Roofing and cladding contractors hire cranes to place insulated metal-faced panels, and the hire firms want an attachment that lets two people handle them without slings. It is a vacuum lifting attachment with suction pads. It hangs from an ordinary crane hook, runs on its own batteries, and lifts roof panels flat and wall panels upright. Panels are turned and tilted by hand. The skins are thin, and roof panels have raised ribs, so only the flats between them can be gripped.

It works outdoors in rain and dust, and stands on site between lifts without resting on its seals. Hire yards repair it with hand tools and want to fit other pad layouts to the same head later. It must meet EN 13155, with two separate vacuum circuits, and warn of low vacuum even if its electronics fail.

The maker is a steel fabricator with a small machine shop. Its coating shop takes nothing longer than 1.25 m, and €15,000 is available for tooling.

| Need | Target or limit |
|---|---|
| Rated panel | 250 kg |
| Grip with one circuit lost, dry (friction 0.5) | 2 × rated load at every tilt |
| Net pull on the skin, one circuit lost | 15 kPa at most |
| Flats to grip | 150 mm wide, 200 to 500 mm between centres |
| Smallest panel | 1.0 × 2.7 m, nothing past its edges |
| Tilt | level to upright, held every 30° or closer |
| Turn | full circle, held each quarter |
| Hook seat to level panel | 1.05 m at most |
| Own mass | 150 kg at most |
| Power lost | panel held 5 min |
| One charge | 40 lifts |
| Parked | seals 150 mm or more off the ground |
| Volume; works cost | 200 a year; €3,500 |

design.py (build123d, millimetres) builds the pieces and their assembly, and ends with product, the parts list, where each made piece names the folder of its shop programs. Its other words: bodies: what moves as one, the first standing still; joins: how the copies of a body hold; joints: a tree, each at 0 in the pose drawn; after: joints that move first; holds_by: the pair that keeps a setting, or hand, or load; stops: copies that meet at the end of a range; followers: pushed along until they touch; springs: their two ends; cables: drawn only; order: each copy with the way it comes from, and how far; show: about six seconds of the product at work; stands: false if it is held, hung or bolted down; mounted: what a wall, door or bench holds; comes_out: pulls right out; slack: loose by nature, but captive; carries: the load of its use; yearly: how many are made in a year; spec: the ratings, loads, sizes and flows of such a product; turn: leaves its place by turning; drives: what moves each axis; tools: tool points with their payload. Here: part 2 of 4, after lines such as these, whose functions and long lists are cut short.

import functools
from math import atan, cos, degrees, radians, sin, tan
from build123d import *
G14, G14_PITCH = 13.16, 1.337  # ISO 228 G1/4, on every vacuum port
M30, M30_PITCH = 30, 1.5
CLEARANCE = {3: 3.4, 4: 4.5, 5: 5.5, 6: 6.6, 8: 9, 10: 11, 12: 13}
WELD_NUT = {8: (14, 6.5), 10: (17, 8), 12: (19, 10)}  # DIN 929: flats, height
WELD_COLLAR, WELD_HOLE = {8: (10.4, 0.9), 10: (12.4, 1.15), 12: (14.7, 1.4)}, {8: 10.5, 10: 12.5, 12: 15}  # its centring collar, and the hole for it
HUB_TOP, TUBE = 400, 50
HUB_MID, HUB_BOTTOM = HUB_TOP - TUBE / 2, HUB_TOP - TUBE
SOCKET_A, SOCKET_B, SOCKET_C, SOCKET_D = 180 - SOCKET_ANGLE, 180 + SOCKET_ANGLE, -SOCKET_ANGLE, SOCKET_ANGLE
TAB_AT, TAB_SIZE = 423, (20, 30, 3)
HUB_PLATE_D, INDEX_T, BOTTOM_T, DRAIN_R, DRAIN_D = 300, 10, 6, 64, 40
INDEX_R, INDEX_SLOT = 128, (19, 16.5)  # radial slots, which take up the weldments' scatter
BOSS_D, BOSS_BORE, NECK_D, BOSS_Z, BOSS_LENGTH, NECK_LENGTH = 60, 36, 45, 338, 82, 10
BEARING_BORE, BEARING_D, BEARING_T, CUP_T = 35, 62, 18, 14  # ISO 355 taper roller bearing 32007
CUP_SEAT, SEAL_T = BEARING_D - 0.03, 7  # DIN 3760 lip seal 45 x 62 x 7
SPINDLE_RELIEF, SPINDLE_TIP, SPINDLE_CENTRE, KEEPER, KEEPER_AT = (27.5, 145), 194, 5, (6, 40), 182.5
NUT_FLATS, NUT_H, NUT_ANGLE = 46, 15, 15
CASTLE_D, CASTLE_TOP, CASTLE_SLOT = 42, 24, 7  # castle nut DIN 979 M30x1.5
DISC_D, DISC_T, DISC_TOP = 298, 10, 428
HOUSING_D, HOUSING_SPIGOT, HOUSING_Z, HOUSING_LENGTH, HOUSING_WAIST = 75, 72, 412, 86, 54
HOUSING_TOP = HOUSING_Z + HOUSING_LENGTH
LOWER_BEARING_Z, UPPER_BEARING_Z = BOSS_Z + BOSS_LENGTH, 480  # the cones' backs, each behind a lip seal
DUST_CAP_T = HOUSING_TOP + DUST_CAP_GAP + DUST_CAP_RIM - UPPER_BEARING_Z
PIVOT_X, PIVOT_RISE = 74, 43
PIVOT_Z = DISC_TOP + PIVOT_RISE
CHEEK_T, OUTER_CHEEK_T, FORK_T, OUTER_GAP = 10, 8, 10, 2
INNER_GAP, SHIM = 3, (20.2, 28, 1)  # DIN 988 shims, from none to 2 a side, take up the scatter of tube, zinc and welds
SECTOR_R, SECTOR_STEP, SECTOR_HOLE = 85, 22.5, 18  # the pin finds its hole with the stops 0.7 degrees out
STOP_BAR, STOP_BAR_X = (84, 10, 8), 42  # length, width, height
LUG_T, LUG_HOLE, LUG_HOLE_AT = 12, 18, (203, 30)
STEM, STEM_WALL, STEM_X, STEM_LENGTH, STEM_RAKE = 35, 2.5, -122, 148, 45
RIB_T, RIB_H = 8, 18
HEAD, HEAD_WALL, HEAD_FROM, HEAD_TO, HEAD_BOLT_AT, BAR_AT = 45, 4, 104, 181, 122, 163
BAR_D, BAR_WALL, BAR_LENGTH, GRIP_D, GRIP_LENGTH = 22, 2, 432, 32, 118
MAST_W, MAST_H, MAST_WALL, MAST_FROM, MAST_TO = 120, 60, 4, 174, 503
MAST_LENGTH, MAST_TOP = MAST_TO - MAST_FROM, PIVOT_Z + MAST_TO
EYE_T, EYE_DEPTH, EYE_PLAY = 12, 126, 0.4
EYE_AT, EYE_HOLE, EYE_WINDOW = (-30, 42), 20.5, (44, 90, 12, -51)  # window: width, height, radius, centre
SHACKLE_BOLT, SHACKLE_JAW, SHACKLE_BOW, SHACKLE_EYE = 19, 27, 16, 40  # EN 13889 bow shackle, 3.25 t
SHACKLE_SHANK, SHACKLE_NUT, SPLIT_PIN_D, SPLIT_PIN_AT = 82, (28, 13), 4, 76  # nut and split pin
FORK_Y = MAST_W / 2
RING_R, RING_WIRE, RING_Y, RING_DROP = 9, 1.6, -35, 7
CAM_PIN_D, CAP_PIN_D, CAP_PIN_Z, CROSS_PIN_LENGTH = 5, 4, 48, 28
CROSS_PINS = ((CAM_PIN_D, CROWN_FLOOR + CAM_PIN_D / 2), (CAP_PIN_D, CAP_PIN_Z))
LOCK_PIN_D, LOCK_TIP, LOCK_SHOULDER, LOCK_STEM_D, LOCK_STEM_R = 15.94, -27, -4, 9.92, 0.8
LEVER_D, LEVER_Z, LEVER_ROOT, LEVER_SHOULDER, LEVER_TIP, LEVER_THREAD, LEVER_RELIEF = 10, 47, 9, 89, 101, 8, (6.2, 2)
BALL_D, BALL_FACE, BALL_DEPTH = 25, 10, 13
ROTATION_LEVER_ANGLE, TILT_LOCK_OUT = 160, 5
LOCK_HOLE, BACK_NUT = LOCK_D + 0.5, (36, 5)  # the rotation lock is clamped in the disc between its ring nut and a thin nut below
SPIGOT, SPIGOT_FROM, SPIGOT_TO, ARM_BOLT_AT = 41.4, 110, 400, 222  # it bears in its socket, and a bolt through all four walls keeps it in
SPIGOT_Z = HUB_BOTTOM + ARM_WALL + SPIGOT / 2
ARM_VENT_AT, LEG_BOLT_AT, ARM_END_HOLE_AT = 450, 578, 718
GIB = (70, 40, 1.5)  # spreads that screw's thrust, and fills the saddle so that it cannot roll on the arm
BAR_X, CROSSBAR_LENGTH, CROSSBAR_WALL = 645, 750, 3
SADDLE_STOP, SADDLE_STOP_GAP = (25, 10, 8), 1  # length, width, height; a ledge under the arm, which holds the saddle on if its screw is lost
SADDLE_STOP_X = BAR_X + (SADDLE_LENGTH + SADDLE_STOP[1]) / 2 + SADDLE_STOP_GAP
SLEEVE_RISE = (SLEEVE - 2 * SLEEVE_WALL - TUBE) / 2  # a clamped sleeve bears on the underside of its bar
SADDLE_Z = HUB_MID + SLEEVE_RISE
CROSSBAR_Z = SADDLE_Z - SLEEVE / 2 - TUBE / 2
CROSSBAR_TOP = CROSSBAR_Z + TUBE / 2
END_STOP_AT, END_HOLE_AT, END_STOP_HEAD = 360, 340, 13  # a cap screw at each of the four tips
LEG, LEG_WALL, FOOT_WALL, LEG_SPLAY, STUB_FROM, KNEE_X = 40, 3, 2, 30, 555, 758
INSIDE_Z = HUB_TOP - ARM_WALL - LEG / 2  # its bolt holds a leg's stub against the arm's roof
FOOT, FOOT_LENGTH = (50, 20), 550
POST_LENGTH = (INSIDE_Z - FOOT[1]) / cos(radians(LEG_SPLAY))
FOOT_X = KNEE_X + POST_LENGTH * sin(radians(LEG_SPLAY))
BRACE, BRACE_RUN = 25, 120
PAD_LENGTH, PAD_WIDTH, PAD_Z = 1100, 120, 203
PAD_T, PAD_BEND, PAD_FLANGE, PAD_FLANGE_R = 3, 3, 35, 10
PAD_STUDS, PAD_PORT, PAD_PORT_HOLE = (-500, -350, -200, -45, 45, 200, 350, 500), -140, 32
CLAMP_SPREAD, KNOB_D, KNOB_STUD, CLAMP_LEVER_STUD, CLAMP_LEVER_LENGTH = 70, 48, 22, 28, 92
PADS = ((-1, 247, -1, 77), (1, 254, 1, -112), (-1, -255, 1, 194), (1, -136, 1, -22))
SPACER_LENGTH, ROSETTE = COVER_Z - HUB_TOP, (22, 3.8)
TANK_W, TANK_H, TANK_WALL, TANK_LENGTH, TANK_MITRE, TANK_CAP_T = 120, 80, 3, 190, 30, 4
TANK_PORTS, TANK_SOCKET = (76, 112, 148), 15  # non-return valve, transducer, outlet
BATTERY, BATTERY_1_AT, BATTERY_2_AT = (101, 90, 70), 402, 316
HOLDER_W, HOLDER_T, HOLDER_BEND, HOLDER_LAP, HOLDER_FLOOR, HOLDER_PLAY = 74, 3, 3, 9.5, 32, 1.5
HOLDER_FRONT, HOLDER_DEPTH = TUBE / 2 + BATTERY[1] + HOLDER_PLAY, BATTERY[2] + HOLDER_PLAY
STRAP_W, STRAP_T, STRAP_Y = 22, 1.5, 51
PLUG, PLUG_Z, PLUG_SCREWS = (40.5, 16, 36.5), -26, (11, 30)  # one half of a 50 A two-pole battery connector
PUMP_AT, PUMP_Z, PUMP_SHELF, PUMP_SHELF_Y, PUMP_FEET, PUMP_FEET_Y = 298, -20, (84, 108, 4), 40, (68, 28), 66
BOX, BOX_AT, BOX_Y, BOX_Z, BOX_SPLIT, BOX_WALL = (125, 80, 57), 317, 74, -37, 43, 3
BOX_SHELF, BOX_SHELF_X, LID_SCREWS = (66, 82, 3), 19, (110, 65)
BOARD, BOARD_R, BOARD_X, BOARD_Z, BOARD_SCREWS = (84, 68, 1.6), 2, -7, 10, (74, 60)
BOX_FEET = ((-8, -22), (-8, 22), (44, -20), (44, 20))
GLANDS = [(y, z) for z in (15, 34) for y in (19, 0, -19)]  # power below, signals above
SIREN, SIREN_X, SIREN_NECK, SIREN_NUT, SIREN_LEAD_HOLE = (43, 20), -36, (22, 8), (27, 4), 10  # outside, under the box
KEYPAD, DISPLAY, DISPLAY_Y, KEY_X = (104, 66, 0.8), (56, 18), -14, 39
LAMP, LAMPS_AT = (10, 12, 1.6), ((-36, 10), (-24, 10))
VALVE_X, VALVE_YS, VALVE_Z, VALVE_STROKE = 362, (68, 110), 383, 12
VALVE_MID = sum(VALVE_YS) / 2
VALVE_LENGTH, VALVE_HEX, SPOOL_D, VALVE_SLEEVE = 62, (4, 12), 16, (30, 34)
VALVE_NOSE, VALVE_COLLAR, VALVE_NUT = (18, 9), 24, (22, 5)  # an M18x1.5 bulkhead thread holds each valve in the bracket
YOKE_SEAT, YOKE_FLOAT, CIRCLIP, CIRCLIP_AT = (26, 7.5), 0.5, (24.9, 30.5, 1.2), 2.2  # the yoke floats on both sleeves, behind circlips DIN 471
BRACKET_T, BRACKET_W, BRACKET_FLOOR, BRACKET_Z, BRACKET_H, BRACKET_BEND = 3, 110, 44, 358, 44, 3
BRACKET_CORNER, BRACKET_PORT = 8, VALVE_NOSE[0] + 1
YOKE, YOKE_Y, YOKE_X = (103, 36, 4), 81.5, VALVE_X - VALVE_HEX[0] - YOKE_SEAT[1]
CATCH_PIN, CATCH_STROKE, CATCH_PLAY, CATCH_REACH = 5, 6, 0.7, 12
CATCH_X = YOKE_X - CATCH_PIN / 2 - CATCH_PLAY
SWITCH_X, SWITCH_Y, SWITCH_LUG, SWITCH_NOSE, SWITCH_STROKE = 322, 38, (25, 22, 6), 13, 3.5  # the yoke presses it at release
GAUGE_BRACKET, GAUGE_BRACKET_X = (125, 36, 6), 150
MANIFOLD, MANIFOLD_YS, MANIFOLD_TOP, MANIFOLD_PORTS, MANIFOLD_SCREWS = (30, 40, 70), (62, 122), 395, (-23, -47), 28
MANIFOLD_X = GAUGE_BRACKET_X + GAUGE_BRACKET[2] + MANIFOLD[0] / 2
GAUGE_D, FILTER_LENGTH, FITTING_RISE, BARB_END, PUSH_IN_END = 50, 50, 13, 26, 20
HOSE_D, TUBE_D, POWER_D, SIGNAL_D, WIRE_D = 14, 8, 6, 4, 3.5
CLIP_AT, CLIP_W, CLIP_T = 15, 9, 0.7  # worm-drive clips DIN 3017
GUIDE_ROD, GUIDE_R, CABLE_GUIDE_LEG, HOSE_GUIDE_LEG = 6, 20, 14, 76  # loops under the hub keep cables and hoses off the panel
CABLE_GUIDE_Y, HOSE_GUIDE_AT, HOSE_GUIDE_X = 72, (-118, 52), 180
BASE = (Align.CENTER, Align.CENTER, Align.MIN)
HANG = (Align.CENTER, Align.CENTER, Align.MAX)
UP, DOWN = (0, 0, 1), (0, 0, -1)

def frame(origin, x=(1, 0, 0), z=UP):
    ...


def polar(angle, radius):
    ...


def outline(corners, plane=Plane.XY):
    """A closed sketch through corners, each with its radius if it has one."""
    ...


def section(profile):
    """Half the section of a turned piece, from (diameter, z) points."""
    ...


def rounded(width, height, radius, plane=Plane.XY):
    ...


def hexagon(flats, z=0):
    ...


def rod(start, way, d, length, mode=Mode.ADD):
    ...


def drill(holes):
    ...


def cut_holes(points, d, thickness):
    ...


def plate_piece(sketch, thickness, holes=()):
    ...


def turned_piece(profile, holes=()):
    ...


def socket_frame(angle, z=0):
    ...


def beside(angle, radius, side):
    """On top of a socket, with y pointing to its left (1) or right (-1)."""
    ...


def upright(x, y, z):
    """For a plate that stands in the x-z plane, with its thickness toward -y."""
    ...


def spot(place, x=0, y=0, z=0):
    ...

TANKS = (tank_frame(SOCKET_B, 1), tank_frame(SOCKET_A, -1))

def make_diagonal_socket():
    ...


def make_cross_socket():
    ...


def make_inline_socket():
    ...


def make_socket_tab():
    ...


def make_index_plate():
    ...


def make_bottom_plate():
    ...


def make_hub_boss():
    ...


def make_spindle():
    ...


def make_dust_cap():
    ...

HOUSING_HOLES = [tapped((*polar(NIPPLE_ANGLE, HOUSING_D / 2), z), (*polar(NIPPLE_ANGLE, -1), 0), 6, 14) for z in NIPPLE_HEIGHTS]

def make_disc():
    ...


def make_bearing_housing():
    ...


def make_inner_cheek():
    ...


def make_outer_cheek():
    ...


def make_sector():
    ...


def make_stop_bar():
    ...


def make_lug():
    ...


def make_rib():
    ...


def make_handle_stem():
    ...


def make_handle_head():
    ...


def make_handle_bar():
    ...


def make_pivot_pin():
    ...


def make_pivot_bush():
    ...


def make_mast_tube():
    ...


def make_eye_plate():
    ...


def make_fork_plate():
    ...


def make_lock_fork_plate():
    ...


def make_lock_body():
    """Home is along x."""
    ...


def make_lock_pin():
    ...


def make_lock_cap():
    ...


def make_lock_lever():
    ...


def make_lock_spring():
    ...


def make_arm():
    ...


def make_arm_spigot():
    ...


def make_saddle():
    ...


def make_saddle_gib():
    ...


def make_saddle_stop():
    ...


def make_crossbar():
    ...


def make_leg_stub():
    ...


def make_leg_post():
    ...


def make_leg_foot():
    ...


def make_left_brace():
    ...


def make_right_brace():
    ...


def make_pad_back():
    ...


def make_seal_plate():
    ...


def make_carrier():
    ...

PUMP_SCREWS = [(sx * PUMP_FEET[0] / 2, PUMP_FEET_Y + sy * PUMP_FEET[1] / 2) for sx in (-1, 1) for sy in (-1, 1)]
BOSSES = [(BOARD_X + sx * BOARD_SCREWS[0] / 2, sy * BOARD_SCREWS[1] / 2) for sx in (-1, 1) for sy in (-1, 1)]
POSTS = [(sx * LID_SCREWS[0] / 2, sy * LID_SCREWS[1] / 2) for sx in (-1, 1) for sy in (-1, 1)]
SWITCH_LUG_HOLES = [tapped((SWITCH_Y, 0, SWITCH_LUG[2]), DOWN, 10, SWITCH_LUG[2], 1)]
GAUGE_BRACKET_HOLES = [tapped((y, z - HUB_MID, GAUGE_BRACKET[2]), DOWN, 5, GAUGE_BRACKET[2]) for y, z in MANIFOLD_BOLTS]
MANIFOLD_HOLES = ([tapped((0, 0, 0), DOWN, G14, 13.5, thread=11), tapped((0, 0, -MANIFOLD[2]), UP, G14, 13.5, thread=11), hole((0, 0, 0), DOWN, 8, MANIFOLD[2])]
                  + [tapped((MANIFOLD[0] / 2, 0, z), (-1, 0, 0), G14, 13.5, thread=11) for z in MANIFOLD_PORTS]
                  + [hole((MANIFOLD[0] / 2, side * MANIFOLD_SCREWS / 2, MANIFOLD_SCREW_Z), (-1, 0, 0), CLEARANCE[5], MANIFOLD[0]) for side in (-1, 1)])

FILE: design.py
def make_box_shelf():
    length, width, t = BOX_SHELF
    left, right, far = BOX_SHELF_X - length / 2, BOX_SHELF_X + length / 2, TUBE / 2 + width
    with BuildPart() as shelf:
        extrude(outline(((left, TUBE / 2), (right, TUBE / 2), (right, far, 5), (left, far, 5))), t, dir=UP)
        cut_holes([(x, y + BOX_Y) for x, y in BOX_FEET], CLEARANCE[4], t)
    return shelf.part


def make_valve_bracket():
    t, r, x = BRACKET_T, BRACKET_BEND, VALVE_X
    with BuildPart() as bracket:
        angle = ((x - BRACKET_FLOOR, 0), (x + t, 0, r + t), (x + t, BRACKET_H), (x, BRACKET_H), (x, t, r), (x - BRACKET_FLOOR, t))
        extrude(outline(angle, Plane.XZ.offset(-TUBE / 2)), BRACKET_W, dir=(0, 1, 0))
        fillet(bracket.edges().filter_by(Axis.X).group_by(Axis.Z)[-1], BRACKET_CORNER)
        for y in VALVE_YS:
            rod((x, y, VALVE_Z - BRACKET_Z), (1, 0, 0), BRACKET_PORT, t, Mode.SUBTRACT)
        cut_holes([(CATCH_X, VALVE_MID)], WELD_HOLE[10], t)
    return bracket.part


def make_valve_yoke():
    with BuildPart() as yoke:
        extrude(rounded(*YOKE[:2], 12, Plane((YOKE_Y, 0, 0))), YOKE[2])
        cut_holes([(y, 0) for y in VALVE_YS], YOKE_SEAT[0] + YOKE_FLOAT, YOKE[2])
    return yoke.part


def socket_lug(size, holes):
    """A plate that is welded on edge to the side of a socket."""
    length, height, t = size
    return plate_piece(outline(((TUBE / 2, -height / 2), (TUBE / 2 + length, -height / 2, 4), (TUBE / 2 + length, height / 2, 4), (TUBE / 2, height / 2))), t, holes)


def make_gauge_bracket():
    return socket_lug(GAUGE_BRACKET, GAUGE_BRACKET_HOLES)


def make_switch_lug():
    return socket_lug(SWITCH_LUG, SWITCH_LUG_HOLES)


def make_manifold():
    with BuildPart() as manifold:
        Box(*MANIFOLD, align=HANG)
        drill(MANIFOLD_HOLES)
    return manifold.part


def guide(leg):
    """A U of round bar that hangs from z = 0."""
    with BuildPart() as loop:
        with BuildLine(Plane.XZ) as path:
            Line((-GUIDE_R, 0), (-GUIDE_R, -leg))
            ThreePointArc((-GUIDE_R, -leg), (0, -leg - GUIDE_R), (GUIDE_R, -leg))
            Line((GUIDE_R, -leg), (GUIDE_R, 0))
        with BuildSketch(Plane((-GUIDE_R, 0, 0))):
            Circle(GUIDE_ROD / 2)
        sweep(path=path.line)
    return loop.part


def make_cable_guide():
    return guide(CABLE_GUIDE_LEG)


def make_hose_guide():
    return guide(HOSE_GUIDE_LEG)


def make_board():
    with BuildPart() as board:
        extrude(rounded(*BOARD[:2], BOARD_R), BOARD[2])
        cut_holes([(x - BOARD_X, y) for x, y in BOSSES], 3.2, BOARD[2])
        cut_holes([(SIREN_X - BOARD_X, 0)], SIREN_LEAD_HOLE, BOARD[2])
    return board.part


# ================================================================ standard parts
WASHER_3, WASHER_6, WASHER_12, LARGE_WASHER_12 = (3.2, 7, 0.5), (6.4, 12, 1.6), (13, 24, 2.5), (13, 37, 3)
WELD_STUD = (16, 7.5, 1)  # M6: its length, its flange and the flange's height
SET_SCREW, DOG = 15, (7, 5)  # ISO 4028 M10x20: its thread, and its long dog point
HEX = {3: (5.5, 2, 2.4, 4), 4: (7, 2.8, 3.2, 5), 6: (10, 4, 5.2, 7), 8: (13, 5.3, 6.8, 9.2), 12: (18, 7.5, 10.8, 14.4)}  # flats, head height, nut height, locknut height
CAP = {4: (7, 3), 5: (8.5, 4), 6: (10, 5), 8: (13, 6)}  # head diameter, key
SUNK = {3: (6.72, 2, 1.3), 6: (13.44, 4, 2.6)}  # head diameter, key, the key's depth
PAN = {3: (5.6, 2.4), 4: (8, 3.1)}


def ring(bore, outside, height):
    with BuildPart() as piece:
        Cylinder(outside / 2, height, align=BASE)
        Cylinder(bore / 2, height, align=BASE, mode=Mode.SUBTRACT)
    return piece.part


def hex_head(flats, height, z=0):
    """A hexagon with its corners turned off."""
    corners, drop = flats * 1.16, flats * 0.05
    with BuildPart() as head:
        extrude(hexagon(flats, z), height)
        revolve(section(((0, z), (flats * 0.98, z), (corners, z + drop), (corners, z + height - drop), (flats * 0.98, z + height), (0, z + height))), Axis.Z, mode=Mode.INTERSECT)
    return head.part


def shank(d, length):
    return ((0, -length), (d - 1, -length), (d, 0.5 - length))


def hex_bolt(d, length):
    with BuildPart() as bolt:
        add(hex_head(*HEX[d][:2]))
        revolve(section((*shank(d, length), (d, 0), (0, 0))), Axis.Z)
    return bolt.part


def cap_screw(d, length):
    head, key = CAP[d]
    with BuildPart() as screw:
        revolve(section((*shank(d, length), (d, 0), (head, 0), (head, 0.9 * d), (0.9 * head, d), (0, d))), Axis.Z)
        extrude(hexagon(key, d), -0.55 * d, mode=Mode.SUBTRACT)
    return screw.part


def sunk_screw(d, length):
    head, key, depth = SUNK[d]
    with BuildPart() as screw:
        revolve(section((*shank(d, length), (d, (d - head) / 2), (head, 0), (0, 0))), Axis.Z)
        extrude(hexagon(key), -depth, mode=Mode.SUBTRACT)
    return screw.part


def pan_screw(d, length):
    head, height = PAN[d]
    with BuildPart() as screw:
        revolve(section((*shank(d, length), (d, 0), (head, 0), (head, 0.45 * height), (0.6 * head, height), (0, height))), Axis.Z)
        with Locations((0, 0, height)):
            Box(0.5 * head, 0.7, 0.6 * height, align=HANG, mode=Mode.SUBTRACT)
            Box(0.7, 0.5 * head, 0.6 * height, align=HANG, mode=Mode.SUBTRACT)
    return screw.part


def nut(d, flats, height, collar=0):
    with BuildPart() as piece:
        add(hex_head(flats, height))
        if collar:
            revolve(section(((0, height), (0.93 * flats, height), (0.8 * flats, collar), (0, collar))), Axis.Z)
        rod((0, 0, 0), UP, d, max(height, collar), Mode.SUBTRACT)
    return piece.part


def locknut(d):
    return nut(d, HEX[d][0], *HEX[d][2:])


def weld_nut(d):
    """It seats on z = 0, with its collar in the hole below."""
    with BuildPart() as piece:
        add(hex_head(*WELD_NUT[d]))
        rod((0, 0, 0), DOWN, *WELD_COLLAR[d])
        Cylinder(d / 2, 2 * WELD_NUT[d][1], mode=Mode.SUBTRACT)
    return piece.part


def make_castle_nut():
    with BuildPart() as piece:
        add(hex_head(NUT_FLATS, NUT_H))
        rod((0, 0, 0), UP, CASTLE_D, CASTLE_TOP)
        rod((0, 0, 0), UP, M30, CASTLE_TOP, Mode.SUBTRACT)
        with Locations((0, 0, NUT_H)), PolarLocations(CASTLE_D / 2, 6, start_angle=30):
            Box(CASTLE_D / 2, CASTLE_SLOT, CASTLE_TOP, align=BASE, mode=Mode.SUBTRACT)
    return piece.part


def spring_pin(d, length):
    """It lies along z, about its middle, and springs against its hole."""
    return turned_piece(((0.55 * d, -length / 2), (d - 0.6, -length / 2), (d + 0.04, 1 - length / 2), (d + 0.04, length / 2 - 1), (d - 0.6, length / 2), (0.55 * d, length / 2)))


def make_set_screw():
    with BuildPart() as screw:
        revolve(section((*shank(10, SET_SCREW), (10, 0), (0, 0))), Axis.Z)
        rod((0, 0, -SET_SCREW), DOWN, *DOG)
        extrude(hexagon(5), -5, mode=Mode.SUBTRACT)
    return screw.part


def make_weld_stud():
    length, flange, height = WELD_STUD
    return turned_piece(((0, 0), (flange, 0), (flange, height), (6, height), (6, length - 0.5), (5, length), (0, length)))


def make_rosette():
    return turned_piece(((6.4, 0), (ROSETTE[0], 0), (ROSETTE[0], 1.5), (ROSETTE[0] - 5, ROSETTE[1]), (13.44, ROSETTE[1]), (6.4, ROSETTE[1] - 3.52)))


def make_ring_nut():
    with BuildPart() as piece:
        revolve(section(((M30, 0), (45, 0), (45, 5), (38, 7), (M30, 7))), Axis.Z)
        with PolarLocations(22.5, 4, start_angle=45):
            Box(4, 5, 7, align=BASE, mode=Mode.SUBTRACT)
    return piece.part


def make_bearing_cone():
    """Inner ring with its rollers, back face on z = 0."""
    return turned_piece(((BEARING_BORE, 0), (49, 0), (49, 2.5), (57.4, BEARING_T - CUP_T), (51.4, BEARING_T - 1), (44, BEARING_T), (BEARING_BORE, BEARING_T)))


def make_bearing_cup():
    return turned_piece(((57.5, BEARING_T - CUP_T), (BEARING_D, BEARING_T - CUP_T), (BEARING_D, BEARING_T), (51.5, BEARING_T), (51.5, BEARING_T - 1)))


def make_lip_seal():
    return turned_piece(((NECK_D + 2, 0), (BEARING_D, 0), (BEARING_D, SEAL_T), (BEARING_D - 4, SEAL_T), (BEARING_D - 4, 2), (NECK_D + 5, 2), (NECK_D + 4, SEAL_T - 1), (NECK_D - 0.4, SEAL_T - 2.5)))


def make_grease_nipple():
    return turned_piece(((0, -6), (6, -6), (6, 0.2), (8, 0.2), (8, 2), (6, 2), (2, 0.6), (0, 0.6)))


def make_ball_knob():
    with BuildPart() as knob:
        Sphere(BALL_D / 2)
        split(bisect_by=Plane.XY.offset(-BALL_FACE), keep=Keep.TOP)
        rod((0, 0, -BALL_FACE), UP, LEVER_THREAD, BALL_DEPTH, Mode.SUBTRACT)
    return knob.part


def make_grip():
    return turned_piece(((BAR_D - 0.4, 0), (GRIP_D + 1, 0), (GRIP_D + 1, 5), (GRIP_D - 2, 8), (GRIP_D, GRIP_LENGTH / 2), (GRIP_D - 1, GRIP_LENGTH - 12), (GRIP_D + 1, GRIP_LENGTH - 8),
                         (GRIP_D + 1, GRIP_LENGTH - 3), (GRIP_D - 6, GRIP_LENGTH), (0, GRIP_LENGTH), (0, GRIP_LENGTH - 4), (BAR_D - 0.4, GRIP_LENGTH - 4)))


def make_shackle_bow():
    leg, crown = (SHACKLE_JAW + SHACKLE_BOW) / 2, 29.5
    with BuildPart() as bow:
        with BuildLine(Plane.XZ) as path:
            FilletPolyline((-leg, 0), (-leg, 22), (-crown - 6, 48), (-17, 78), (17, 78), (crown + 6, 48), (leg, 22), (leg, 0), radius=24)
        with BuildSketch(Plane((-leg, 0, 0))):
            Circle(SHACKLE_BOW / 2 - 0.2)
        sweep(path=path.line)
        for side in (-1, 1):
            rod((side * SHACKLE_JAW / 2, 0, 0), (side, 0, 0), SHACKLE_EYE, SHACKLE_BOW)
        rod((-2 * leg, 0, 0), (1, 0, 0), SHACKLE_BOLT + 0.4, 4 * leg, Mode.SUBTRACT)
    return bow.part


def make_shackle_bolt():
    with BuildPart() as bolt:
        add(hex_head(28, 12))
        rod((0, 0, 0), DOWN, SHACKLE_BOLT, SHACKLE_SHANK)
        rod((-SHACKLE_BOLT, 0, -SPLIT_PIN_AT), (1, 0, 0), SPLIT_PIN_D, 2 * SHACKLE_BOLT, Mode.SUBTRACT)
    return bolt.part


def make_split_pin():
    """It lies along x, with its legs spread."""
    wire, half = SPLIT_PIN_D / 2 - 0.15, SHACKLE_BOLT / 2
    with BuildPart() as pin:
        rod((-half - 1.5, 0, 0), (1, 0, 0), 2 * wire, 2 * half + 2.5)
        with Locations((-half - 4, 0, 0)):
            Torus(2.8, wire / 2)
        for side in (-1, 1):
            rod((half + 0.3, side * 0.6, 0), (*polar(side * 50, 1), 0), wire, 11)
    return pin.part


def make_safety_pin():
    corners = [Vector(*polar(55, RING_R), 0), Vector(38, -15, 0), Vector(25, -36, 0)]
    with BuildPart() as pin:
        Torus(RING_R, RING_WIRE / 2)
        for a, b in (*zip(corners, corners[1:]), (Vector(9, -22, 0), Vector(34, -44, 0))):
            rod(a, b - a, RING_WIRE - 0.1, (b - a).length)
        with Locations(*corners[1:]):
            Sphere(RING_WIRE * 0.6)
    return pin.part


def make_star_knob():
    """The stud's tip is on z = 0."""
    with BuildPart() as knob:
        with BuildSketch(Plane.XY.offset(KNOB_STUD + 8)):
            Circle(KNOB_D / 2)
            with PolarLocations(KNOB_D / 2 + 3, 7):
                Circle(7, mode=Mode.SUBTRACT)
        extrude(amount=13)
        revolve(section(((0, KNOB_STUD), (30, KNOB_STUD), (KNOB_D + 1, KNOB_STUD + 11), (KNOB_D + 1, KNOB_STUD + 17), (KNOB_D - 10, KNOB_STUD + 21), (0, KNOB_STUD + 21))), Axis.Z, mode=Mode.INTERSECT)
        rod((0, 0, KNOB_STUD - 2), UP, 20, 11)
    return knob.part


def make_clamp_lever():
    z = CLAMP_LEVER_STUD
    with BuildPart() as lever:
        revolve(section(((0, z - 2), (19, z - 2), (23, z + 20), (20, z + 26), (0, z + 26))), Axis.Z)
        loft([rounded(17, 15, 4, Plane.YZ.offset(4).shift_origin((4, 0, z + 17))), rounded(11, 9, 3, Plane.YZ.offset(CLAMP_LEVER_LENGTH).shift_origin((CLAMP_LEVER_LENGTH, 0, z + 36)))])
    return lever.part


def clamp_stud(length):
    return turned_piece(((0, 0), (8.5, 0), (10, 0.8), (10, length - 2), (0, length - 2)))


# ---------------------------------------------------------------- vacuum parts: each seats on z = 0, its G1/4 thread pointing to -z
PORT_THREAD, AIRWAY, TWIN, CATCH_THREAD, SENSOR_END, SWITCH_TAIL = 9, 7, 8, 13, 42, 26


def port_end():
    rod((0, 0, 0), DOWN, G14, PORT_THREAD)
    extrude(hexagon(17), 5)


def make_pad_barb():
    with BuildPart() as barb:
        port_end()
        rod((0, 0, 5), UP, HOSE_D, BARB_END - 5)
        rod((0, 0, -PORT_THREAD), UP, AIRWAY, BARB_END + PORT_THREAD, Mode.SUBTRACT)
    return barb.part


def elbow(outlets, d, reach, body=15):
    with BuildPart() as fitting:
        port_end()
        rod((0, 0, 5), UP, body, FITTING_RISE + 4)
        for side in outlets:
            rod((0, 0, FITTING_RISE), (side, 0, 0), d, reach)
        for side in outlets:
            rod((0, 0, FITTING_RISE), (side, 0, 0), AIRWAY - 1, reach, Mode.SUBTRACT)
        rod((0, 0, -PORT_THREAD), UP, AIRWAY, PORT_THREAD + FITTING_RISE + 4, Mode.SUBTRACT)
    return fitting.part


def make_hose_clip():
    """Its worm lies on the +x side."""
    worm = Vector(HOSE_D / 2 + 3.8, 0, CLIP_W / 2)
    with BuildPart() as clip:
        rod((0, 0, 0), UP, HOSE_D + 2 * CLIP_T, CLIP_W)
        with Locations(worm - Vector(2, 0, 0)):
            Box(4, 11, CLIP_W)
        rod(worm - Vector(0, 6, 0), (0, 1, 0), 7, 12)
        extrude(hexagon(7).moved(frame(worm + Vector(0, 6, 0), z=(0, 1, 0))), 5)
        rod((0, 0, 0), UP, HOSE_D - 0.04, CLIP_W, Mode.SUBTRACT)
    return clip.part


def make_quick_coupling():
    return turned_piece(((AIRWAY, -30), (17, -30), (17, -14), (22, -14), (22, 8), (19, 10), (17, 10), (17, 30), (AIRWAY, 30)))


def make_twin_non_return_valve():
    """The pump's tube comes in by one socket and goes on by the other to the second reserve."""
    with BuildPart() as valve:
        port_end()
        rod((0, 0, 5), UP, 18, FITTING_RISE + 4)
        rod((0, -TWIN - 7, FITTING_RISE), (0, 1, 0), 15, 2 * TWIN + 14)
        for y in (-TWIN, TWIN):
            rod((0, y, FITTING_RISE), (1, 0, 0), 13, PUSH_IN_END)
            rod((0, y, FITTING_RISE), (1, 0, 0), AIRWAY - 1, PUSH_IN_END, Mode.SUBTRACT)
        rod((0, -TWIN - 4, FITTING_RISE), (0, 1, 0), AIRWAY + 1, 2 * TWIN + 8, Mode.SUBTRACT)
        rod((0, 0, -PORT_THREAD), UP, AIRWAY, PORT_THREAD + FITTING_RISE, Mode.SUBTRACT)
    return valve.part


def make_filter():
    with BuildPart() as bowl:
        port_end()
        revolve(section(((0, 5), (26, 5), (30, 8), (30, FILTER_LENGTH - 12), (22, FILTER_LENGTH - 8), (22, FILTER_LENGTH), (0, FILTER_LENGTH))), Axis.Z)
        rod((0, 0, FILTER_LENGTH), DOWN, G14, PORT_THREAD + 1, Mode.SUBTRACT)
        rod((0, 0, -PORT_THREAD), UP, AIRWAY, FILTER_LENGTH + PORT_THREAD, Mode.SUBTRACT)
    return bowl.part


def make_gauge():
    with BuildPart() as gauge:
        port_end()
        revolve(section(((0, 5), (16, 5), (16, 8), (GAUGE_D - 4, 8), (GAUGE_D, 10), (GAUGE_D, 31), (GAUGE_D - 6, 31), (GAUGE_D - 6, 29), (GAUGE_D - 4, 29), (GAUGE_D - 4, 28), (0, 28))), Axis.Z)
    return gauge.part


def make_gauge_dial():
    with BuildPart() as dial:
        rod((0, 0, 28), UP, GAUGE_D - 4, 1)
        with Locations((0, 0, 29)):
            with PolarLocations(GAUGE_D / 2 - 7, 11, start_angle=-45, angular_range=297):
                Box(4, 0.8, 0.4, align=HANG, mode=Mode.SUBTRACT)
            Box(17, 1.4, 0.8, rotation=(0, 0, 40), align=(Align.MIN, Align.CENTER, Align.MIN))
            Cylinder(2.5, 1.2, align=BASE)
    return dial.part


def make_transducer():
    with BuildPart() as sensor:
        port_end()
        revolve(section(((0, 5), (17, 5), (17, 32), (10, 35), (10, SENSOR_END), (0, SENSOR_END))), Axis.Z)
    return sensor.part


def make_vacuum_switch():
    """Its boot takes the alarm loop's cable in and out."""
    with BuildPart() as switch:
        port_end()
        extrude(hexagon(19, 5), 9)
        revolve(section(((0, 14), (18, 14), (18, 30), (13, 34), (13, SENSOR_END), (0, SENSOR_END))), Axis.Z)
    return switch.part


def make_valve_body():
    """3/2 slide valve: the reserve's passage comes from below, the pads' from above; z = 0 is the shoulder at the pad end."""
    nose = VALVE_NOSE[1]
    with BuildPart() as body:
        rod((0, 0, 0), UP, *VALVE_NOSE)
        rod((0, 0, 0), DOWN, VALVE_COLLAR, VALVE_HEX[0])
        extrude(hexagon(19, -VALVE_LENGTH), VALVE_HEX[1])
        rod((0, 0, 0), DOWN, SPOOL_D, VALVE_LENGTH)
        for z, way_in, passage, cross in ((nose, DOWN, nose + 17, -13), (-VALVE_LENGTH, UP, 38, -28)):
            rod((0, 0, z), way_in, G14, PORT_THREAD + 0.5, Mode.SUBTRACT)
            rod((0, 0, z), way_in, 8, passage, Mode.SUBTRACT)
            rod((0, -SPOOL_D, cross), (0, 1, 0), 5, 2 * SPOOL_D, Mode.SUBTRACT)
    return body.part


def make_valve_sleeve():
    """Its chamber joins both passages; slid back, it shuts the reserve and lets air into the pads."""
    (d, length), (seat, step), bore = VALVE_SLEEVE, YOKE_SEAT, SPOOL_D + 0.04
    groove = ((seat, 0.1 - CIRCLIP_AT), (CIRCLIP[0], 0.1 - CIRCLIP_AT), (CIRCLIP[0], -CIRCLIP_AT - CIRCLIP[2]), (seat, -CIRCLIP_AT - CIRCLIP[2]))
    grips = [p for z in (-11, -19, -27) for p in ((d, z + 1), (d - 2, z), (d, z - 1))]
    return turned_piece(((bore, 0), (seat, 0), *groove, (seat, -step), (d, -step), *grips, (d, 1 - length), (d - 2, -length), (bore, -length),
                         (bore, 6 - length), (20, 6 - length), (20, -6), (bore, -6)))

def make_circlip():
    bore, outside, t = CIRCLIP
    with BuildPart() as clip:
        with BuildSketch():
            Circle(outside / 2)
            with Locations(*[(side * 3.5, outside / 2 - 0.5) for side in (-1, 1)]):
                Circle(2.5)
                Circle(1, mode=Mode.SUBTRACT)
            Circle(bore / 2 - 0.02, mode=Mode.SUBTRACT)
            Rectangle(1.5, outside, align=(Align.CENTER, Align.MIN), mode=Mode.SUBTRACT)
        extrude(amount=t)
    return clip.part


def make_switch_body():
    """z = 0 is its shoulder, which seats on the lug."""
    with BuildPart() as body:
        rod((0, 0, 0), UP, 10, SWITCH_NOSE)
        extrude(hexagon(14), -6)
        revolve(section(((0, -6), (13, -6), (13, 6 - SWITCH_TAIL), (8, -SWITCH_TAIL), (0, -SWITCH_TAIL))), Axis.Z)
        rod((0, 0, 0), UP, 5.05, SWITCH_NOSE, Mode.SUBTRACT)
    return body.part


def make_switch_plunger():
    tip = YOKE_X - VALVE_STROKE + SWITCH_STROKE - SWITCH_X
    return turned_piece(((0, SWITCH_STROKE + 0.5), (5, SWITCH_STROKE + 0.5), (5, tip - 0.8), (3.4, tip), (0, tip)))


def make_catch_body():
    """z = 0 is its shoulder, which seats on the bracket's weld nut."""
    with BuildPart() as body:
        rod((0, 0, 0), UP, 10, CATCH_THREAD)
        extrude(hexagon(12), -5)
        rod((0, 0, -5), DOWN, 11, 13)
        rod((0, 0, CATCH_THREAD), DOWN, CATCH_PIN + 0.05, CATCH_THREAD + 18, Mode.SUBTRACT)
    return body.part


def make_catch_pin():
    tip = WELD_NUT[10][1] + CATCH_REACH
    return turned_piece(((0, tip), (CATCH_PIN - 1, tip), (CATCH_PIN, tip - 0.5), (CATCH_PIN, -18), (12, -18), (12, -25), (21, -29), (21, -33), (16, -35), (0, -35)))


# ---------------------------------------------------------------- electrical parts
PUMP_INLET_Y, PUMP_INLET_END, BATTERY_POLES = 138, 38, (78, 98)
TERMINAL, FUSE = (12, 8, 10), (13, 12, 18)
PUMP_SHAFT, ARMATURE_D, ECCENTRIC, CONTACT, CONTACT_GRIP = 8, 38, 2.5, (16, 8, 9), 0.06
BRUSH_END, BRUSH_TAG, BRUSH_TAG_X = 36, (0.8, 5, 4.8), 14
SUPPRESSOR_D, SUPPRESSOR_T = 48, 8  # on the motor's brush end; the socket tube behind it keeps it from coming off
BRUSH_TAGS = [(side * BRUSH_TAG_X, BRUSH_END - BRUSH_TAG[1] / 2, PUMP_Z) for side in (-1, 1)]


def make_pump_motor():
    with BuildPart() as motor:
        rod((0, BRUSH_END, PUMP_Z), (0, 1, 0), 56, 62)
        with Locations(*BRUSH_TAGS):
            Box(*BRUSH_TAG)
        rod((0, 98, PUMP_Z), (0, 1, 0), 68, 6)
        extrude(rounded(PUMP_FEET[0] + 10, PUMP_FEET[1] + 12, 4, Plane((0, PUMP_FEET_Y, -TUBE))), 3)
        with Locations((0, PUMP_FEET_Y, -TUBE)):
            Box(36, PUMP_FEET[1], 12, align=BASE)
        for x, y in PUMP_SCREWS:
            rod((x, y, -TUBE), UP, CLEARANCE[4], 3, Mode.SUBTRACT)
        rod((0, 44, PUMP_Z), (0, 1, 0), ARMATURE_D + 1, 52, Mode.SUBTRACT)
        rod((0, 38, PUMP_Z), (0, 1, 0), PUMP_SHAFT + 0.04, 66, Mode.SUBTRACT)
    return motor.part


def make_motor_suppressor():
    """Its sprung receptacles grip the brushes' tags, and its shell lies on the motor's can."""
    with BuildPart() as suppressor:
        rod((0, BRUSH_END, PUMP_Z), (0, -1, 0), SUPPRESSOR_D, SUPPRESSOR_T)
        with Locations(*BRUSH_TAGS):
            Box(BRUSH_TAG[0] - CONTACT_GRIP, BRUSH_TAG[1] + 1, BRUSH_TAG[2], mode=Mode.SUBTRACT)
    return suppressor.part


def make_pump_rotor():
    """Shaft, commutator, armature and the eccentric that flexes the diaphragm."""
    with BuildPart() as rotor:
        rod((0, 38.1, PUMP_Z), (0, 1, 0), PUMP_SHAFT, 80)
        rod((0, 44.1, PUMP_Z), (0, 1, 0), 18, 12)
        rod((0, 56, PUMP_Z), (0, 1, 0), ARMATURE_D, 39.9)
        rod((0, 108, PUMP_Z + ECCENTRIC), (0, 1, 0), 22, 8)
    return rotor.part


def make_pump_head():
    with BuildPart() as head:
        rod((0, 104, PUMP_Z), (0, 1, 0), 66, 20)
        rod((0, 124, PUMP_Z), (0, 1, 0), 38, 30)
        fillet(head.edges().filter_by(GeomType.CIRCLE).group_by(Axis.Y)[-1], 6)
        rod((0, 154, PUMP_Z), (0, 1, 0), 13, 4)
        for x, z in (polar(angle, 27) for angle in range(30, 360, 60)):  # the screws that clamp the diaphragm
            rod((x, 124, PUMP_Z + z), (0, 1, 0), 7, 4)
        rod((-19, 124, PUMP_Z - 14), (0, 1, 0), 24, 16)  # exhaust silencer
        rod((0, 104, PUMP_Z), (0, 1, 0), 40, 16, Mode.SUBTRACT)
        rod((17, PUMP_INLET_Y, PUMP_Z), (1, 0, 0), 13, 5, Mode.SUBTRACT)
    return head.part


def make_pump_inlet():
    with BuildPart() as inlet:
        rod((17, PUMP_INLET_Y, PUMP_Z), (1, 0, 0), 13, PUMP_INLET_END - 17)
        with BuildSketch(Plane.YZ.offset(22)), Locations((PUMP_INLET_Y, PUMP_Z)):
            RegularPolygon(7.5, 6, major_radius=False)
        extrude(amount=6)
        rod((17, PUMP_INLET_Y, PUMP_Z), (1, 0, 0), 6, PUMP_INLET_END - 17, Mode.SUBTRACT)
    return inlet.part


def make_battery():
    with BuildPart() as battery:
        with Locations((0, (TUBE + BATTERY[1]) / 2, 0)):
            Box(*BATTERY)
        chamfer(battery.edges(), 2)
        with Locations(*[(-BATTERY[0] / 2, y, 0) for y in BATTERY_POLES]):
            Box(*TERMINAL)
    return battery.part


def make_battery_fuse():
    """Its sprung receptacle grips the plus terminal, so the whole lead is fused; x = 0 is the battery's end."""
    with BuildPart() as fuse:
        Box(*FUSE, align=(Align.MAX, Align.CENTER, Align.CENTER))
        fillet(fuse.edges().filter_by(Axis.X), 2)
        Box(TERMINAL[0], TERMINAL[1] - CONTACT_GRIP, TERMINAL[2], mode=Mode.SUBTRACT)
    return fuse.part


def make_strap():
    width, height = BATTERY[0], HOLDER_DEPTH + 2 * HOLDER_T
    with BuildPart() as strap:
        with BuildSketch(Plane.XZ):
            RectangleRounded(width + 2 * STRAP_T, height + 2 * STRAP_T, 5 + STRAP_T)
            RectangleRounded(width, height, 5, mode=Mode.SUBTRACT)
        extrude(amount=STRAP_W / 2, both=True)
    return strap.part


def connector(side, screws=()):
    """The plug (side -1) has two sprung contact tongues, which grip in the socket (side 1)."""
    with BuildPart() as half:
        with Locations((side * PLUG[0] / 2, PLUG[1] / 2, 0)):
            Box(*PLUG)
        fillet(half.edges().filter_by(Axis.X), 2.5)
        with Locations(*[(side * x, PLUG[1] / 2, z * PLUG[2] / 2) for x in (26, 30, 34) for z in (-1, 1)]):
            Box(1.5, PLUG[1], 1.6, mode=Mode.SUBTRACT)
        with Locations(*[(0, PLUG[1] / 2, z * PLUG[2] / 4) for z in (-1, 1)]):
            Box(CONTACT[0], CONTACT[1] + (CONTACT_GRIP if side < 0 else 0), CONTACT[2],
                align=(Align.MIN, Align.CENTER, Align.CENTER), mode=Mode.SUBTRACT if side > 0 else Mode.ADD)
        for x in screws:
            rod((x, 0, 0), (0, 1, 0), CLEARANCE[3], PLUG[1], Mode.SUBTRACT)
    return half.part


def make_box_base():
    with BuildPart() as base:
        extrude(rounded(*BOX[:2], 7), BOX_SPLIT)
        extrude(rounded(BOX[0] - 2 * BOX_WALL, BOX[1] - 2 * BOX_WALL, 4, Plane.XY.offset(BOX_WALL)), BOX_SPLIT, mode=Mode.SUBTRACT)
        for x, y in POSTS:
            rod((x, y, 0), UP, 10, BOX_SPLIT)
            rod((x, y, BOX_SPLIT), DOWN, 4, 12, Mode.SUBTRACT)
        for x, y in BOSSES:
            rod((x, y, 0), UP, 7, BOARD_Z)
            rod((x, y, BOARD_Z), DOWN, 3, 6, Mode.SUBTRACT)
        for x, y in BOX_FEET:
            rod((x, y, 0), UP, 9, 7)
            rod((x, y, 0), UP, 4, 6, Mode.SUBTRACT)
        for y, z in GLANDS:
            rod((BOX[0] / 2, y, z), (-1, 0, 0), 12.2, BOX_WALL, Mode.SUBTRACT)
        cut_holes([(SIREN_X, 0)], SIREN_NECK[0] + 0.3, BOX_WALL)
    return base.part


def make_box_lid():
    height = BOX[2] - BOX_SPLIT
    with BuildPart() as lid:
        extrude(rounded(*BOX[:2], 7), height)
        chamfer(lid.edges().group_by(Axis.Z)[-1], 1.5)
        extrude(rounded(BOX[0] - 2 * BOX_WALL, BOX[1] - 2 * BOX_WALL, 4), height - BOX_WALL, mode=Mode.SUBTRACT)
        for x, y in POSTS:
            rod((x, y, 0), UP, 10, height - 1)
            rod((x, y, 0), UP, CLEARANCE[4], height, Mode.SUBTRACT)
            rod((x, y, height), DOWN, 8.4, 3.5, Mode.SUBTRACT)
        extrude(rounded(*DISPLAY, 2, Plane((0, DISPLAY_Y, 0))), height, mode=Mode.SUBTRACT)
    return lid.part


def make_keypad():
    with BuildPart() as keypad:
        extrude(rounded(*KEYPAD[:2], 12), KEYPAD[2])
        extrude(rounded(*DISPLAY, 2, Plane((0, DISPLAY_Y, 0))), KEYPAD[2], mode=Mode.SUBTRACT)
        for side in (-1, 1):
            extrude(rounded(10, 12, 3, Plane((side * KEY_X, DISPLAY_Y, KEYPAD[2]))), 0.8)
    return keypad.part


def make_alarm_lamp():
    with BuildPart() as lamp:
        extrude(rounded(*LAMP[:2], 2), LAMP[2])
        fillet(lamp.edges().group_by(Axis.Z)[-1], 1)
    return lamp.part


def make_siren():
    """It seals on z = 0 and sounds toward -z."""
    (d, height), (neck, length) = SIREN, SIREN_NECK
    return turned_piece(((0, length), (neck, length), (neck, 0), (d, 0), (d, 3 - height), (d - 6, -height), (12, -height), (8, 6 - height), (0, 6 - height)))


def make_gland():
    with BuildPart() as gland:
        extrude(hexagon(15), 3.5)
        revolve(section(((0, -8), (12, -8), (12, 5.5), (16.7, 5.5), (16.7, 16), (15.9, 17), (12, 22), (0, 22))), Axis.Z)
        rod((0, 0, -8), UP, POWER_D + 0.5, 30, Mode.SUBTRACT)
    return gland.part


# ================================================================ where things stand
SIDES = (Location(), Location((0, 0, 0), (0, 0, 180)))  # the right arm and the left
DIAGONALS = (SOCKET_A, SOCKET_B, SOCKET_C, SOCKET_D)
PIVOTS = [frame((PIVOT_X, side * FORK_Y, PIVOT_Z), z=(0, side, 0)) for side in (-1, 1)]  # z points outward from each fork plate's inner face
PIVOT_IN, PIVOT_OUT = -INNER_GAP - CHEEK_T, FORK_T + OUTER_GAP + OUTER_CHEEK_T
HOOK = Vector(PIVOT_X + EYE_AT[0], 0, MAST_TOP + EYE_AT[1])
SHACKLE = frame(HOOK - Vector(0, SHACKLE_JAW / 2 + SHACKLE_BOW, 0), z=(0, -1, 0))
NUT = Location((0, 0, UPPER_BEARING_Z + DUST_CAP_T), (0, 0, NUT_ANGLE))
KEEPER_PLACE = Location((0, 0, BOSS_Z), (0, 0, NUT_ANGLE + 150))  # in line with two of the nut's slots
HANDLE = frame((STEM_X, 0, DISC_TOP), (-cos(radians(STEM_RAKE)), 0, sin(radians(STEM_RAKE))), (sin(radians(STEM_RAKE)), 0, cos(radians(STEM_RAKE))))
HEAD_PLACE = HANDLE * Location((0, STEM / 2 + HEAD_WALL - HEAD / 2, 0))  # its screw draws it against the stem
HANDLEBAR = frame(spot(HANDLE, BAR_AT), z=(0, 1, 0))
LOCKS = (Location((0, -INDEX_R, DISC_TOP), (0, 0, ROTATION_LEVER_ANGLE)), frame((PIVOT_X, FORK_Y + FORK_T + TILT_LOCK_OUT, PIVOT_Z + SECTOR_R), DOWN, (0, 1, 0)))
ALONG_X, FLIP = Location((0, 0, 0), (0, 90, 0)), Location((0, 0, 0), (180, 0, 0))
POST = Location((KNEE_X, 0, INSIDE_Z), (0, 90 - LEG_SPLAY, 0))
PAD_PLACES = [Location((side * BAR_X, y, PAD_Z), (0, 0, 90 - 90 * side)) for side, y, *_ in PADS]
CLAMPS = [Location((side * BAR_X, y, CROSSBAR_Z + SLEEVE_RISE), (0, 0, 90)) for side, y, *_ in PADS]
KNOBS = [Location((side * BAR_X, y + knob * CLAMP_SPREAD / 2, CROSSBAR_TOP)) for side, y, knob, _ in PADS]
LEVERS = [Location((side * BAR_X, y - knob * CLAMP_SPREAD / 2, CROSSBAR_TOP), (0, 0, turn)) for side, y, knob, turn in PADS]
END_STOPS = [Location((side * BAR_X, END_STOP_AT * y / abs(y), CROSSBAR_TOP)) for side, y, *_ in PADS]
HOLDERS = (beside(SOCKET_C, BATTERY_1_AT, -1), beside(SOCKET_A, BATTERY_2_AT, 1))
BATTERIES = [holder * Location((0, 0, BATTERY[2] / 2 - HOLDER_DEPTH), (0, turn, 0)) for holder, turn in zip(HOLDERS, (0, 180))]
PLUGS = [holder * Location((0, HOLDER_FRONT + HOLDER_T, PLUG_Z), (0, turn, 0)) for holder, turn in zip(HOLDERS, (0, 180))]
SOCKET_SCREWS = [plug * frame((x, 0, 0), z=(0, 1, 0)) for plug in PLUGS for x in PLUG_SCREWS]
PUMP = beside(SOCKET_C, PUMP_AT, -1)
SHELF = beside(SOCKET_B, BOX_AT, -1)
CONTROL = SHELF * Location((0, BOX_Y, BOX_Z))
GLAND_PLACES = [CONTROL * Location((BOX[0] / 2, y, z)) * ALONG_X for y, z in GLANDS]
D = socket_frame(SOCKET_D)
VALVES = [D * frame((VALVE_X, y, VALVE_Z), (0, 1, 0), (1, 0, 0)) for y in VALVE_YS]  # grey circuit, blue circuit
VALVE_OUTLETS = [valve * Location((0, 0, VALVE_NOSE[1]), (0, 0, turn)) for valve, turn in zip(VALVES, (-45, -8))]
VALVE_INLETS = [valve * Location((0, 0, -VALVE_LENGTH), (180, 0, turn)) for valve, turn in zip(VALVES, (90, 0))]
CATCH = D * Location((CATCH_X, VALVE_MID, BRACKET_Z - WELD_NUT[10][1]))
SWITCH = D * frame((SWITCH_X, SWITCH_Y, VALVE_Z), (0, 1, 0), (1, 0, 0))
MANIFOLDS = [D * Location((MANIFOLD_X, y, MANIFOLD_TOP)) for y in MANIFOLD_YS]
VACUUM_SWITCHES = [m * Location((MANIFOLD[0] / 2, 0, MANIFOLD_PORTS[0])) * ALONG_X for m in MANIFOLDS]
MANIFOLD_INLETS = [m * frame((MANIFOLD[0] / 2, 0, MANIFOLD_PORTS[1]), (0, *polar(turn, 1)), (1, 0, 0)) for m, turn in zip(MANIFOLDS, (-35, 0))]
FILTERS = [m * Location((0, 0, -MANIFOLD[2])) * FLIP for m in MANIFOLDS]
TEES = [frame(spot(f, z=FILTER_LENGTH), z=DOWN) for f in FILTERS]
TANK_SOCKETS = [[tank * frame((x, TANK_W / 2, 0), (0, 0, -side), (0, 1, 0)) for x in TANK_PORTS] for tank, side in zip(TANKS, (1, -1))]
TANK_INLETS, SENSORS, TANK_OUTLETS = ([ports[k] * Location((0, 0, TANK_SOCKET)) for ports in TANK_SOCKETS] for k in range(3))
TWINS = [TANK_INLETS[0] * Location((0, y, 0)) for y in (-TWIN, TWIN)]
CLIPS = [*(pad * Location((PAD_PORT, 0, CLIP_AT), (0, 0, 90)) for pad in PAD_PLACES),
         *(fitting * frame((side * CLIP_AT, 0, FITTING_RISE), UP, (side, 0, 0))
           for fittings, sides in (((*VALVE_OUTLETS, *MANIFOLD_INLETS), (1,)), (TEES, (-1, 1))) for fitting in fittings for side in sides)]
HOSE_GUIDES = (Location((*HOSE_GUIDE_AT, HUB_BOTTOM - BOTTOM_T), (0, 0, 90)), Location((HOSE_GUIDE_X, 0, HUB_BOTTOM)))
COUPLINGS = [frame(at, z=along, x=Vector(along).cross(Vector(UP))) for at, along in
             (((-540, -22, 318), (0.2, -1, -0.1)), ((345, 290, 303), (-1, -0.55, -0.25)), ((-476, 32, 414), (1, -0.32, 0)), ((298, -386, 318), (-0.6, 0.85, -0.3)))]

if __name__ == "__main__":
    nut_8, nut_10, nut_12 = (weld_nut(d) for d in WELD_NUT)
    made = functools.cache(lambda make, *sizes: make(*sizes))
    assembly = Compound(children=[
        frame(HOOK, (0, 1, 0)) * make_shackle_bow(),  # Shackle bow-1
        SHACKLE * make_shackle_bolt(),  # Shackle bolt-1
        SHACKLE * Pos(0, 0, -SHACKLE_JAW - 2 * SHACKLE_BOW) * FLIP * nut(SHACKLE_BOLT, *SHACKLE_NUT),  # Shackle nut-1
        SHACKLE * Pos(0, 0, -SPLIT_PIN_AT) * make_split_pin(),  # Split pin-1
        frame((PIVOT_X, 0, PIVOT_Z + MAST_FROM), UP, (1, 0, 0)) * make_mast_tube(),  # Mast tube-1
        upright(PIVOT_X, EYE_T / 2, MAST_TOP) * make_eye_plate(),  # Eye plate-1
        upright(PIVOT_X + (MAST_H - MAST_WALL) / 2, RING_Y, MAST_TOP - RING_DROP + RING_R - 0.7) * make_safety_pin(),  # Safety pin-1
        upright(PIVOT_X, -FORK_Y, PIVOT_Z) * make_fork_plate(),  # Fork plate-1
        upright(PIVOT_X, FORK_Y + FORK_T, PIVOT_Z) * make_lock_fork_plate(),  # Lock fork plate-1
        *[p * made(make_pivot_bush) for p in PIVOTS],  # Pivot bush
        *[p * Pos(0, 0, PIVOT_IN) * made(make_pivot_pin) for p in PIVOTS],  # Pivot pin
        *[p * Pos(0, 0, -INNER_GAP) * made(ring, *SHIM) for p in PIVOTS],  # Pivot shim
        *[p * Pos(0, 0, z) * made(ring, *LARGE_WASHER_12) for p in PIVOTS for z in (PIVOT_IN - LARGE_WASHER_12[2], PIVOT_OUT)],  # Pivot washer
        *[p * Pos(0, 0, PIVOT_OUT + LARGE_WASHER_12[2]) * made(hex_bolt, 12, 60) for p in PIVOTS],  # Pivot bolt
        *[p * Pos(0, 0, PIVOT_IN - LARGE_WASHER_12[2]) * FLIP * made(locknut, 12) for p in PIVOTS],  # Locknut M12
        Pos(0, 0, DISC_TOP - DISC_T) * make_disc(),  # Disc-1
        Pos(0, 0, HOUSING_Z) * make_bearing_housing(),  # Bearing housing-1
        *[frame(Vector(h["at"]) + Vector(0, 0, HOUSING_Z), UP, -Vector(h["along"])) * Pos(0, 0, -0.2) * made(make_grease_nipple) for h in HOUSING_HOLES],  # Grease nipple
        upright(PIVOT_X, -FORK_Y - PIVOT_IN, PIVOT_Z) * make_inner_cheek(),  # Inner cheek-1
        upright(PIVOT_X, FORK_Y - INNER_GAP, PIVOT_Z) * make_sector(),  # Sector-1
        *[upright(PIVOT_X, y, PIVOT_Z) * made(make_outer_cheek) for y in (-FORK_Y - PIVOT_OUT + OUTER_CHEEK_T, FORK_Y + PIVOT_OUT)],  # Outer cheek
        *[Pos(STOP_BAR_X, side * (FORK_Y + FORK_T / 2), DISC_TOP + STOP_BAR[2] / 2) * made(make_stop_bar) for side in (-1, 1)],  # Stop bar
        upright(0, LUG_T / 2, DISC_TOP) * make_lug(),  # Lug-1
        upright(0, RIB_T / 2, DISC_TOP) * make_rib(),  # Rib-1
        HANDLE * make_handle_stem(),  # Handle stem-1
        HEAD_PLACE * make_handle_head(),  # Handle head-1
        HANDLEBAR * make_handle_bar(),  # Handle bar-1
        *[HANDLEBAR * end * Pos(0, 0, BAR_LENGTH / 2 - GRIP_LENGTH + 4) * made(make_grip) for end in (Location(), FLIP)],  # Grip
        frame(spot(HEAD_PLACE, HEAD_BOLT_AT, HEAD / 2), z=(0, -1, 0)) * made(cap_screw, 8, 16),  # Handle screw-1
        frame(spot(HANDLE, HEAD_BOLT_AT, STEM / 2 - STEM_WALL), z=(0, 1, 0)) * nut_8,  # Weld nut M8-1
        *[lock * Rot(0, 0, 90) * made(make_lock_body) for lock in LOCKS],  # Lock body
        *[lock * Pos(0, 0, -out) * made(make_ring_nut) for lock, out in zip(LOCKS, (0, TILT_LOCK_OUT))],  # Ring nut
        LOCKS[0] * Pos(0, 0, -DISC_T) * FLIP * nut(M30, *BACK_NUT),  # Back nut-1
        *[lock * made(make_lock_pin) for lock in LOCKS],  # Lock pin
        *[lock * Pos(0, 0, LOCK_SHOULDER) * made(make_lock_spring) for lock in LOCKS],  # Lock spring
        *[lock * made(make_lock_cap) for lock in LOCKS],  # Lock cap
        *[lock * frame((0, 0, CROSS_PINS[0][1]), z=(0, 1, 0)) * made(spring_pin, CAM_PIN_D, CROSS_PIN_LENGTH) for lock in LOCKS],  # Cam pin
        *[lock * frame((0, 0, CAP_PIN_Z), z=(0, 1, 0)) * made(spring_pin, CAP_PIN_D, CROSS_PIN_LENGTH) for lock in LOCKS],  # Cap pin
        *[lock * Pos(0, 0, LEVER_Z) * ALONG_X * made(make_lock_lever) for lock in LOCKS],  # Lock lever
        *[lock * Pos(LEVER_SHOULDER + BALL_FACE, 0, LEVER_Z) * ALONG_X * made(make_ball_knob) for lock in LOCKS],  # Ball knob
        *[place * made(make_lip_seal) for place in (Pos(0, 0, HOUSING_Z), Pos(0, 0, HOUSING_TOP) * FLIP)],  # Lip seal
        *[place * made(make_bearing_cone) for place in (Pos(0, 0, LOWER_BEARING_Z), Pos(0, 0, UPPER_BEARING_Z) * FLIP)],  # Bearing cone
        *[place * made(make_bearing_cup) for place in (Pos(0, 0, LOWER_BEARING_Z), Pos(0, 0, UPPER_BEARING_Z) * FLIP)],  # Bearing cup
        KEEPER_PLACE * make_spindle(),  # Spindle-1
        Pos(0, 0, UPPER_BEARING_Z) * make_dust_cap(),  # Dust cap-1
        NUT * make_castle_nut(),  # Spindle nut-1
        KEEPER_PLACE * Pos(0, 0, KEEPER_AT) * ALONG_X * spring_pin(*KEEPER),  # Keeper pin-1
        Pos(0, 0, BOSS_Z) * make_hub_boss(),  # Hub boss-1
        Pos(0, 0, HUB_TOP) * make_index_plate(),  # Index plate-1
        Pos(0, 0, HUB_BOTTOM - BOTTOM_T) * make_bottom_plate(),  # Bottom plate-1
        *[Location((0, side * CABLE_GUIDE_Y, HUB_BOTTOM - BOTTOM_T), (0, 0, 90)) * made(make_cable_guide) for side in (-1, 1)],  # Cable guide
        *[place * made(make_hose_guide) for place in HOSE_GUIDES],  # Hose guide
        *[socket_frame(a, HUB_MID) * made(make_diagonal_socket) for a in DIAGONALS],  # Diagonal socket
        *[socket_frame(a, HUB_TOP) * Pos(TAB_AT, 0) * made(make_socket_tab) for a in DIAGONALS],  # Socket tab
        *[socket_frame(a, HUB_MID) * made(make_cross_socket) for a in (270, 90)],  # Cross socket
        *[side * Pos(0, 0, HUB_MID) * made(make_inline_socket) for side in SIDES],  # Inline socket
        *[side * Pos(ARM_BOLT_AT, 0, HUB_TOP) * nut_12 for side in SIDES],  # Weld nut M12
        *[side * Pos(0, 0, HUB_MID) * made(make_arm) for side in SIDES],  # Arm
        *[side * Pos(0, 0, SPIGOT_Z) * made(make_arm_spigot) for side in SIDES],  # Arm spigot
        *[side * Pos(ARM_BOLT_AT, 0, HUB_BOTTOM) * FLIP * made(ring, *WASHER_12) for side in SIDES],  # Arm washer
        *[side * Pos(ARM_BOLT_AT, 0, HUB_BOTTOM - WASHER_12[2]) * FLIP * made(hex_bolt, 12, 65) for side in SIDES],  # Arm bolt
        *[side * Pos(BAR_X, 0, SADDLE_Z) * made(make_saddle) for side in SIDES],  # Saddle
        *[side * Pos(BAR_X, 0, HUB_TOP) * made(make_saddle_gib) for side in SIDES],  # Saddle gib
        *[side * Pos(BAR_X, 0, HUB_TOP + GIB[2] + SET_SCREW) * made(make_set_screw) for side in SIDES],  # Saddle screw
        *[side * Location((SADDLE_STOP_X, 0, HUB_BOTTOM - SADDLE_STOP[2] / 2), (0, 0, 90)) * made(make_saddle_stop) for side in SIDES],  # Saddle stop
        *[side * Location((BAR_X, 0, CROSSBAR_Z), (0, 0, 90)) * made(make_crossbar) for side in SIDES],  # Crossbar
        *[stop * Pos(0, 0, -CROSSBAR_WALL) * FLIP * nut_8 for stop in END_STOPS],  # Weld nut M8
        *[stop * made(cap_screw, 8, 16) for stop in END_STOPS],  # End stop
        *[side * Pos(0, 0, INSIDE_Z) * made(make_leg_stub) for side in SIDES],  # Leg stub
        *[side * POST * made(make_leg_post) for side in SIDES],  # Leg post
        *[side * Location((FOOT_X, 0, FOOT[1] / 2), (0, 0, 90)) * made(make_leg_foot) for side in SIDES],  # Leg foot
        *[side * POST * Location((POST_LENGTH - BRACE_RUN, LEG / 2, 0), (0, 0, 45)) * made(make_left_brace) for side in SIDES],  # Left brace
        *[side * POST * Location((POST_LENGTH - BRACE_RUN, -LEG / 2, 0), (0, 0, -45)) * made(make_right_brace) for side in SIDES],  # Right brace
        *[side * Pos(LEG_BOLT_AT, 0, INSIDE_Z + LEG / 2 - LEG_WALL) * FLIP * nut_12 for side in SIDES],  # Weld nut M12
        *[side * Pos(LEG_BOLT_AT, 0, HUB_TOP) * made(ring, *WASHER_12) for side in SIDES],  # Leg washer
        *[side * Pos(LEG_BOLT_AT, 0, HUB_TOP + WASHER_12[2]) * made(hex_bolt, 12, 25) for side in SIDES],  # Leg bolt
        *[pad * made(make_pad_back) for pad in PAD_PLACES],  # Pad back
        *[pad * frame((0, 0, PAD_T), UP, (1, 0, 0)) * made(make_carrier) for pad in PAD_PLACES],  # Carrier
        *[pad * made(make_seal_plate) for pad in PAD_PLACES],  # Seal plate
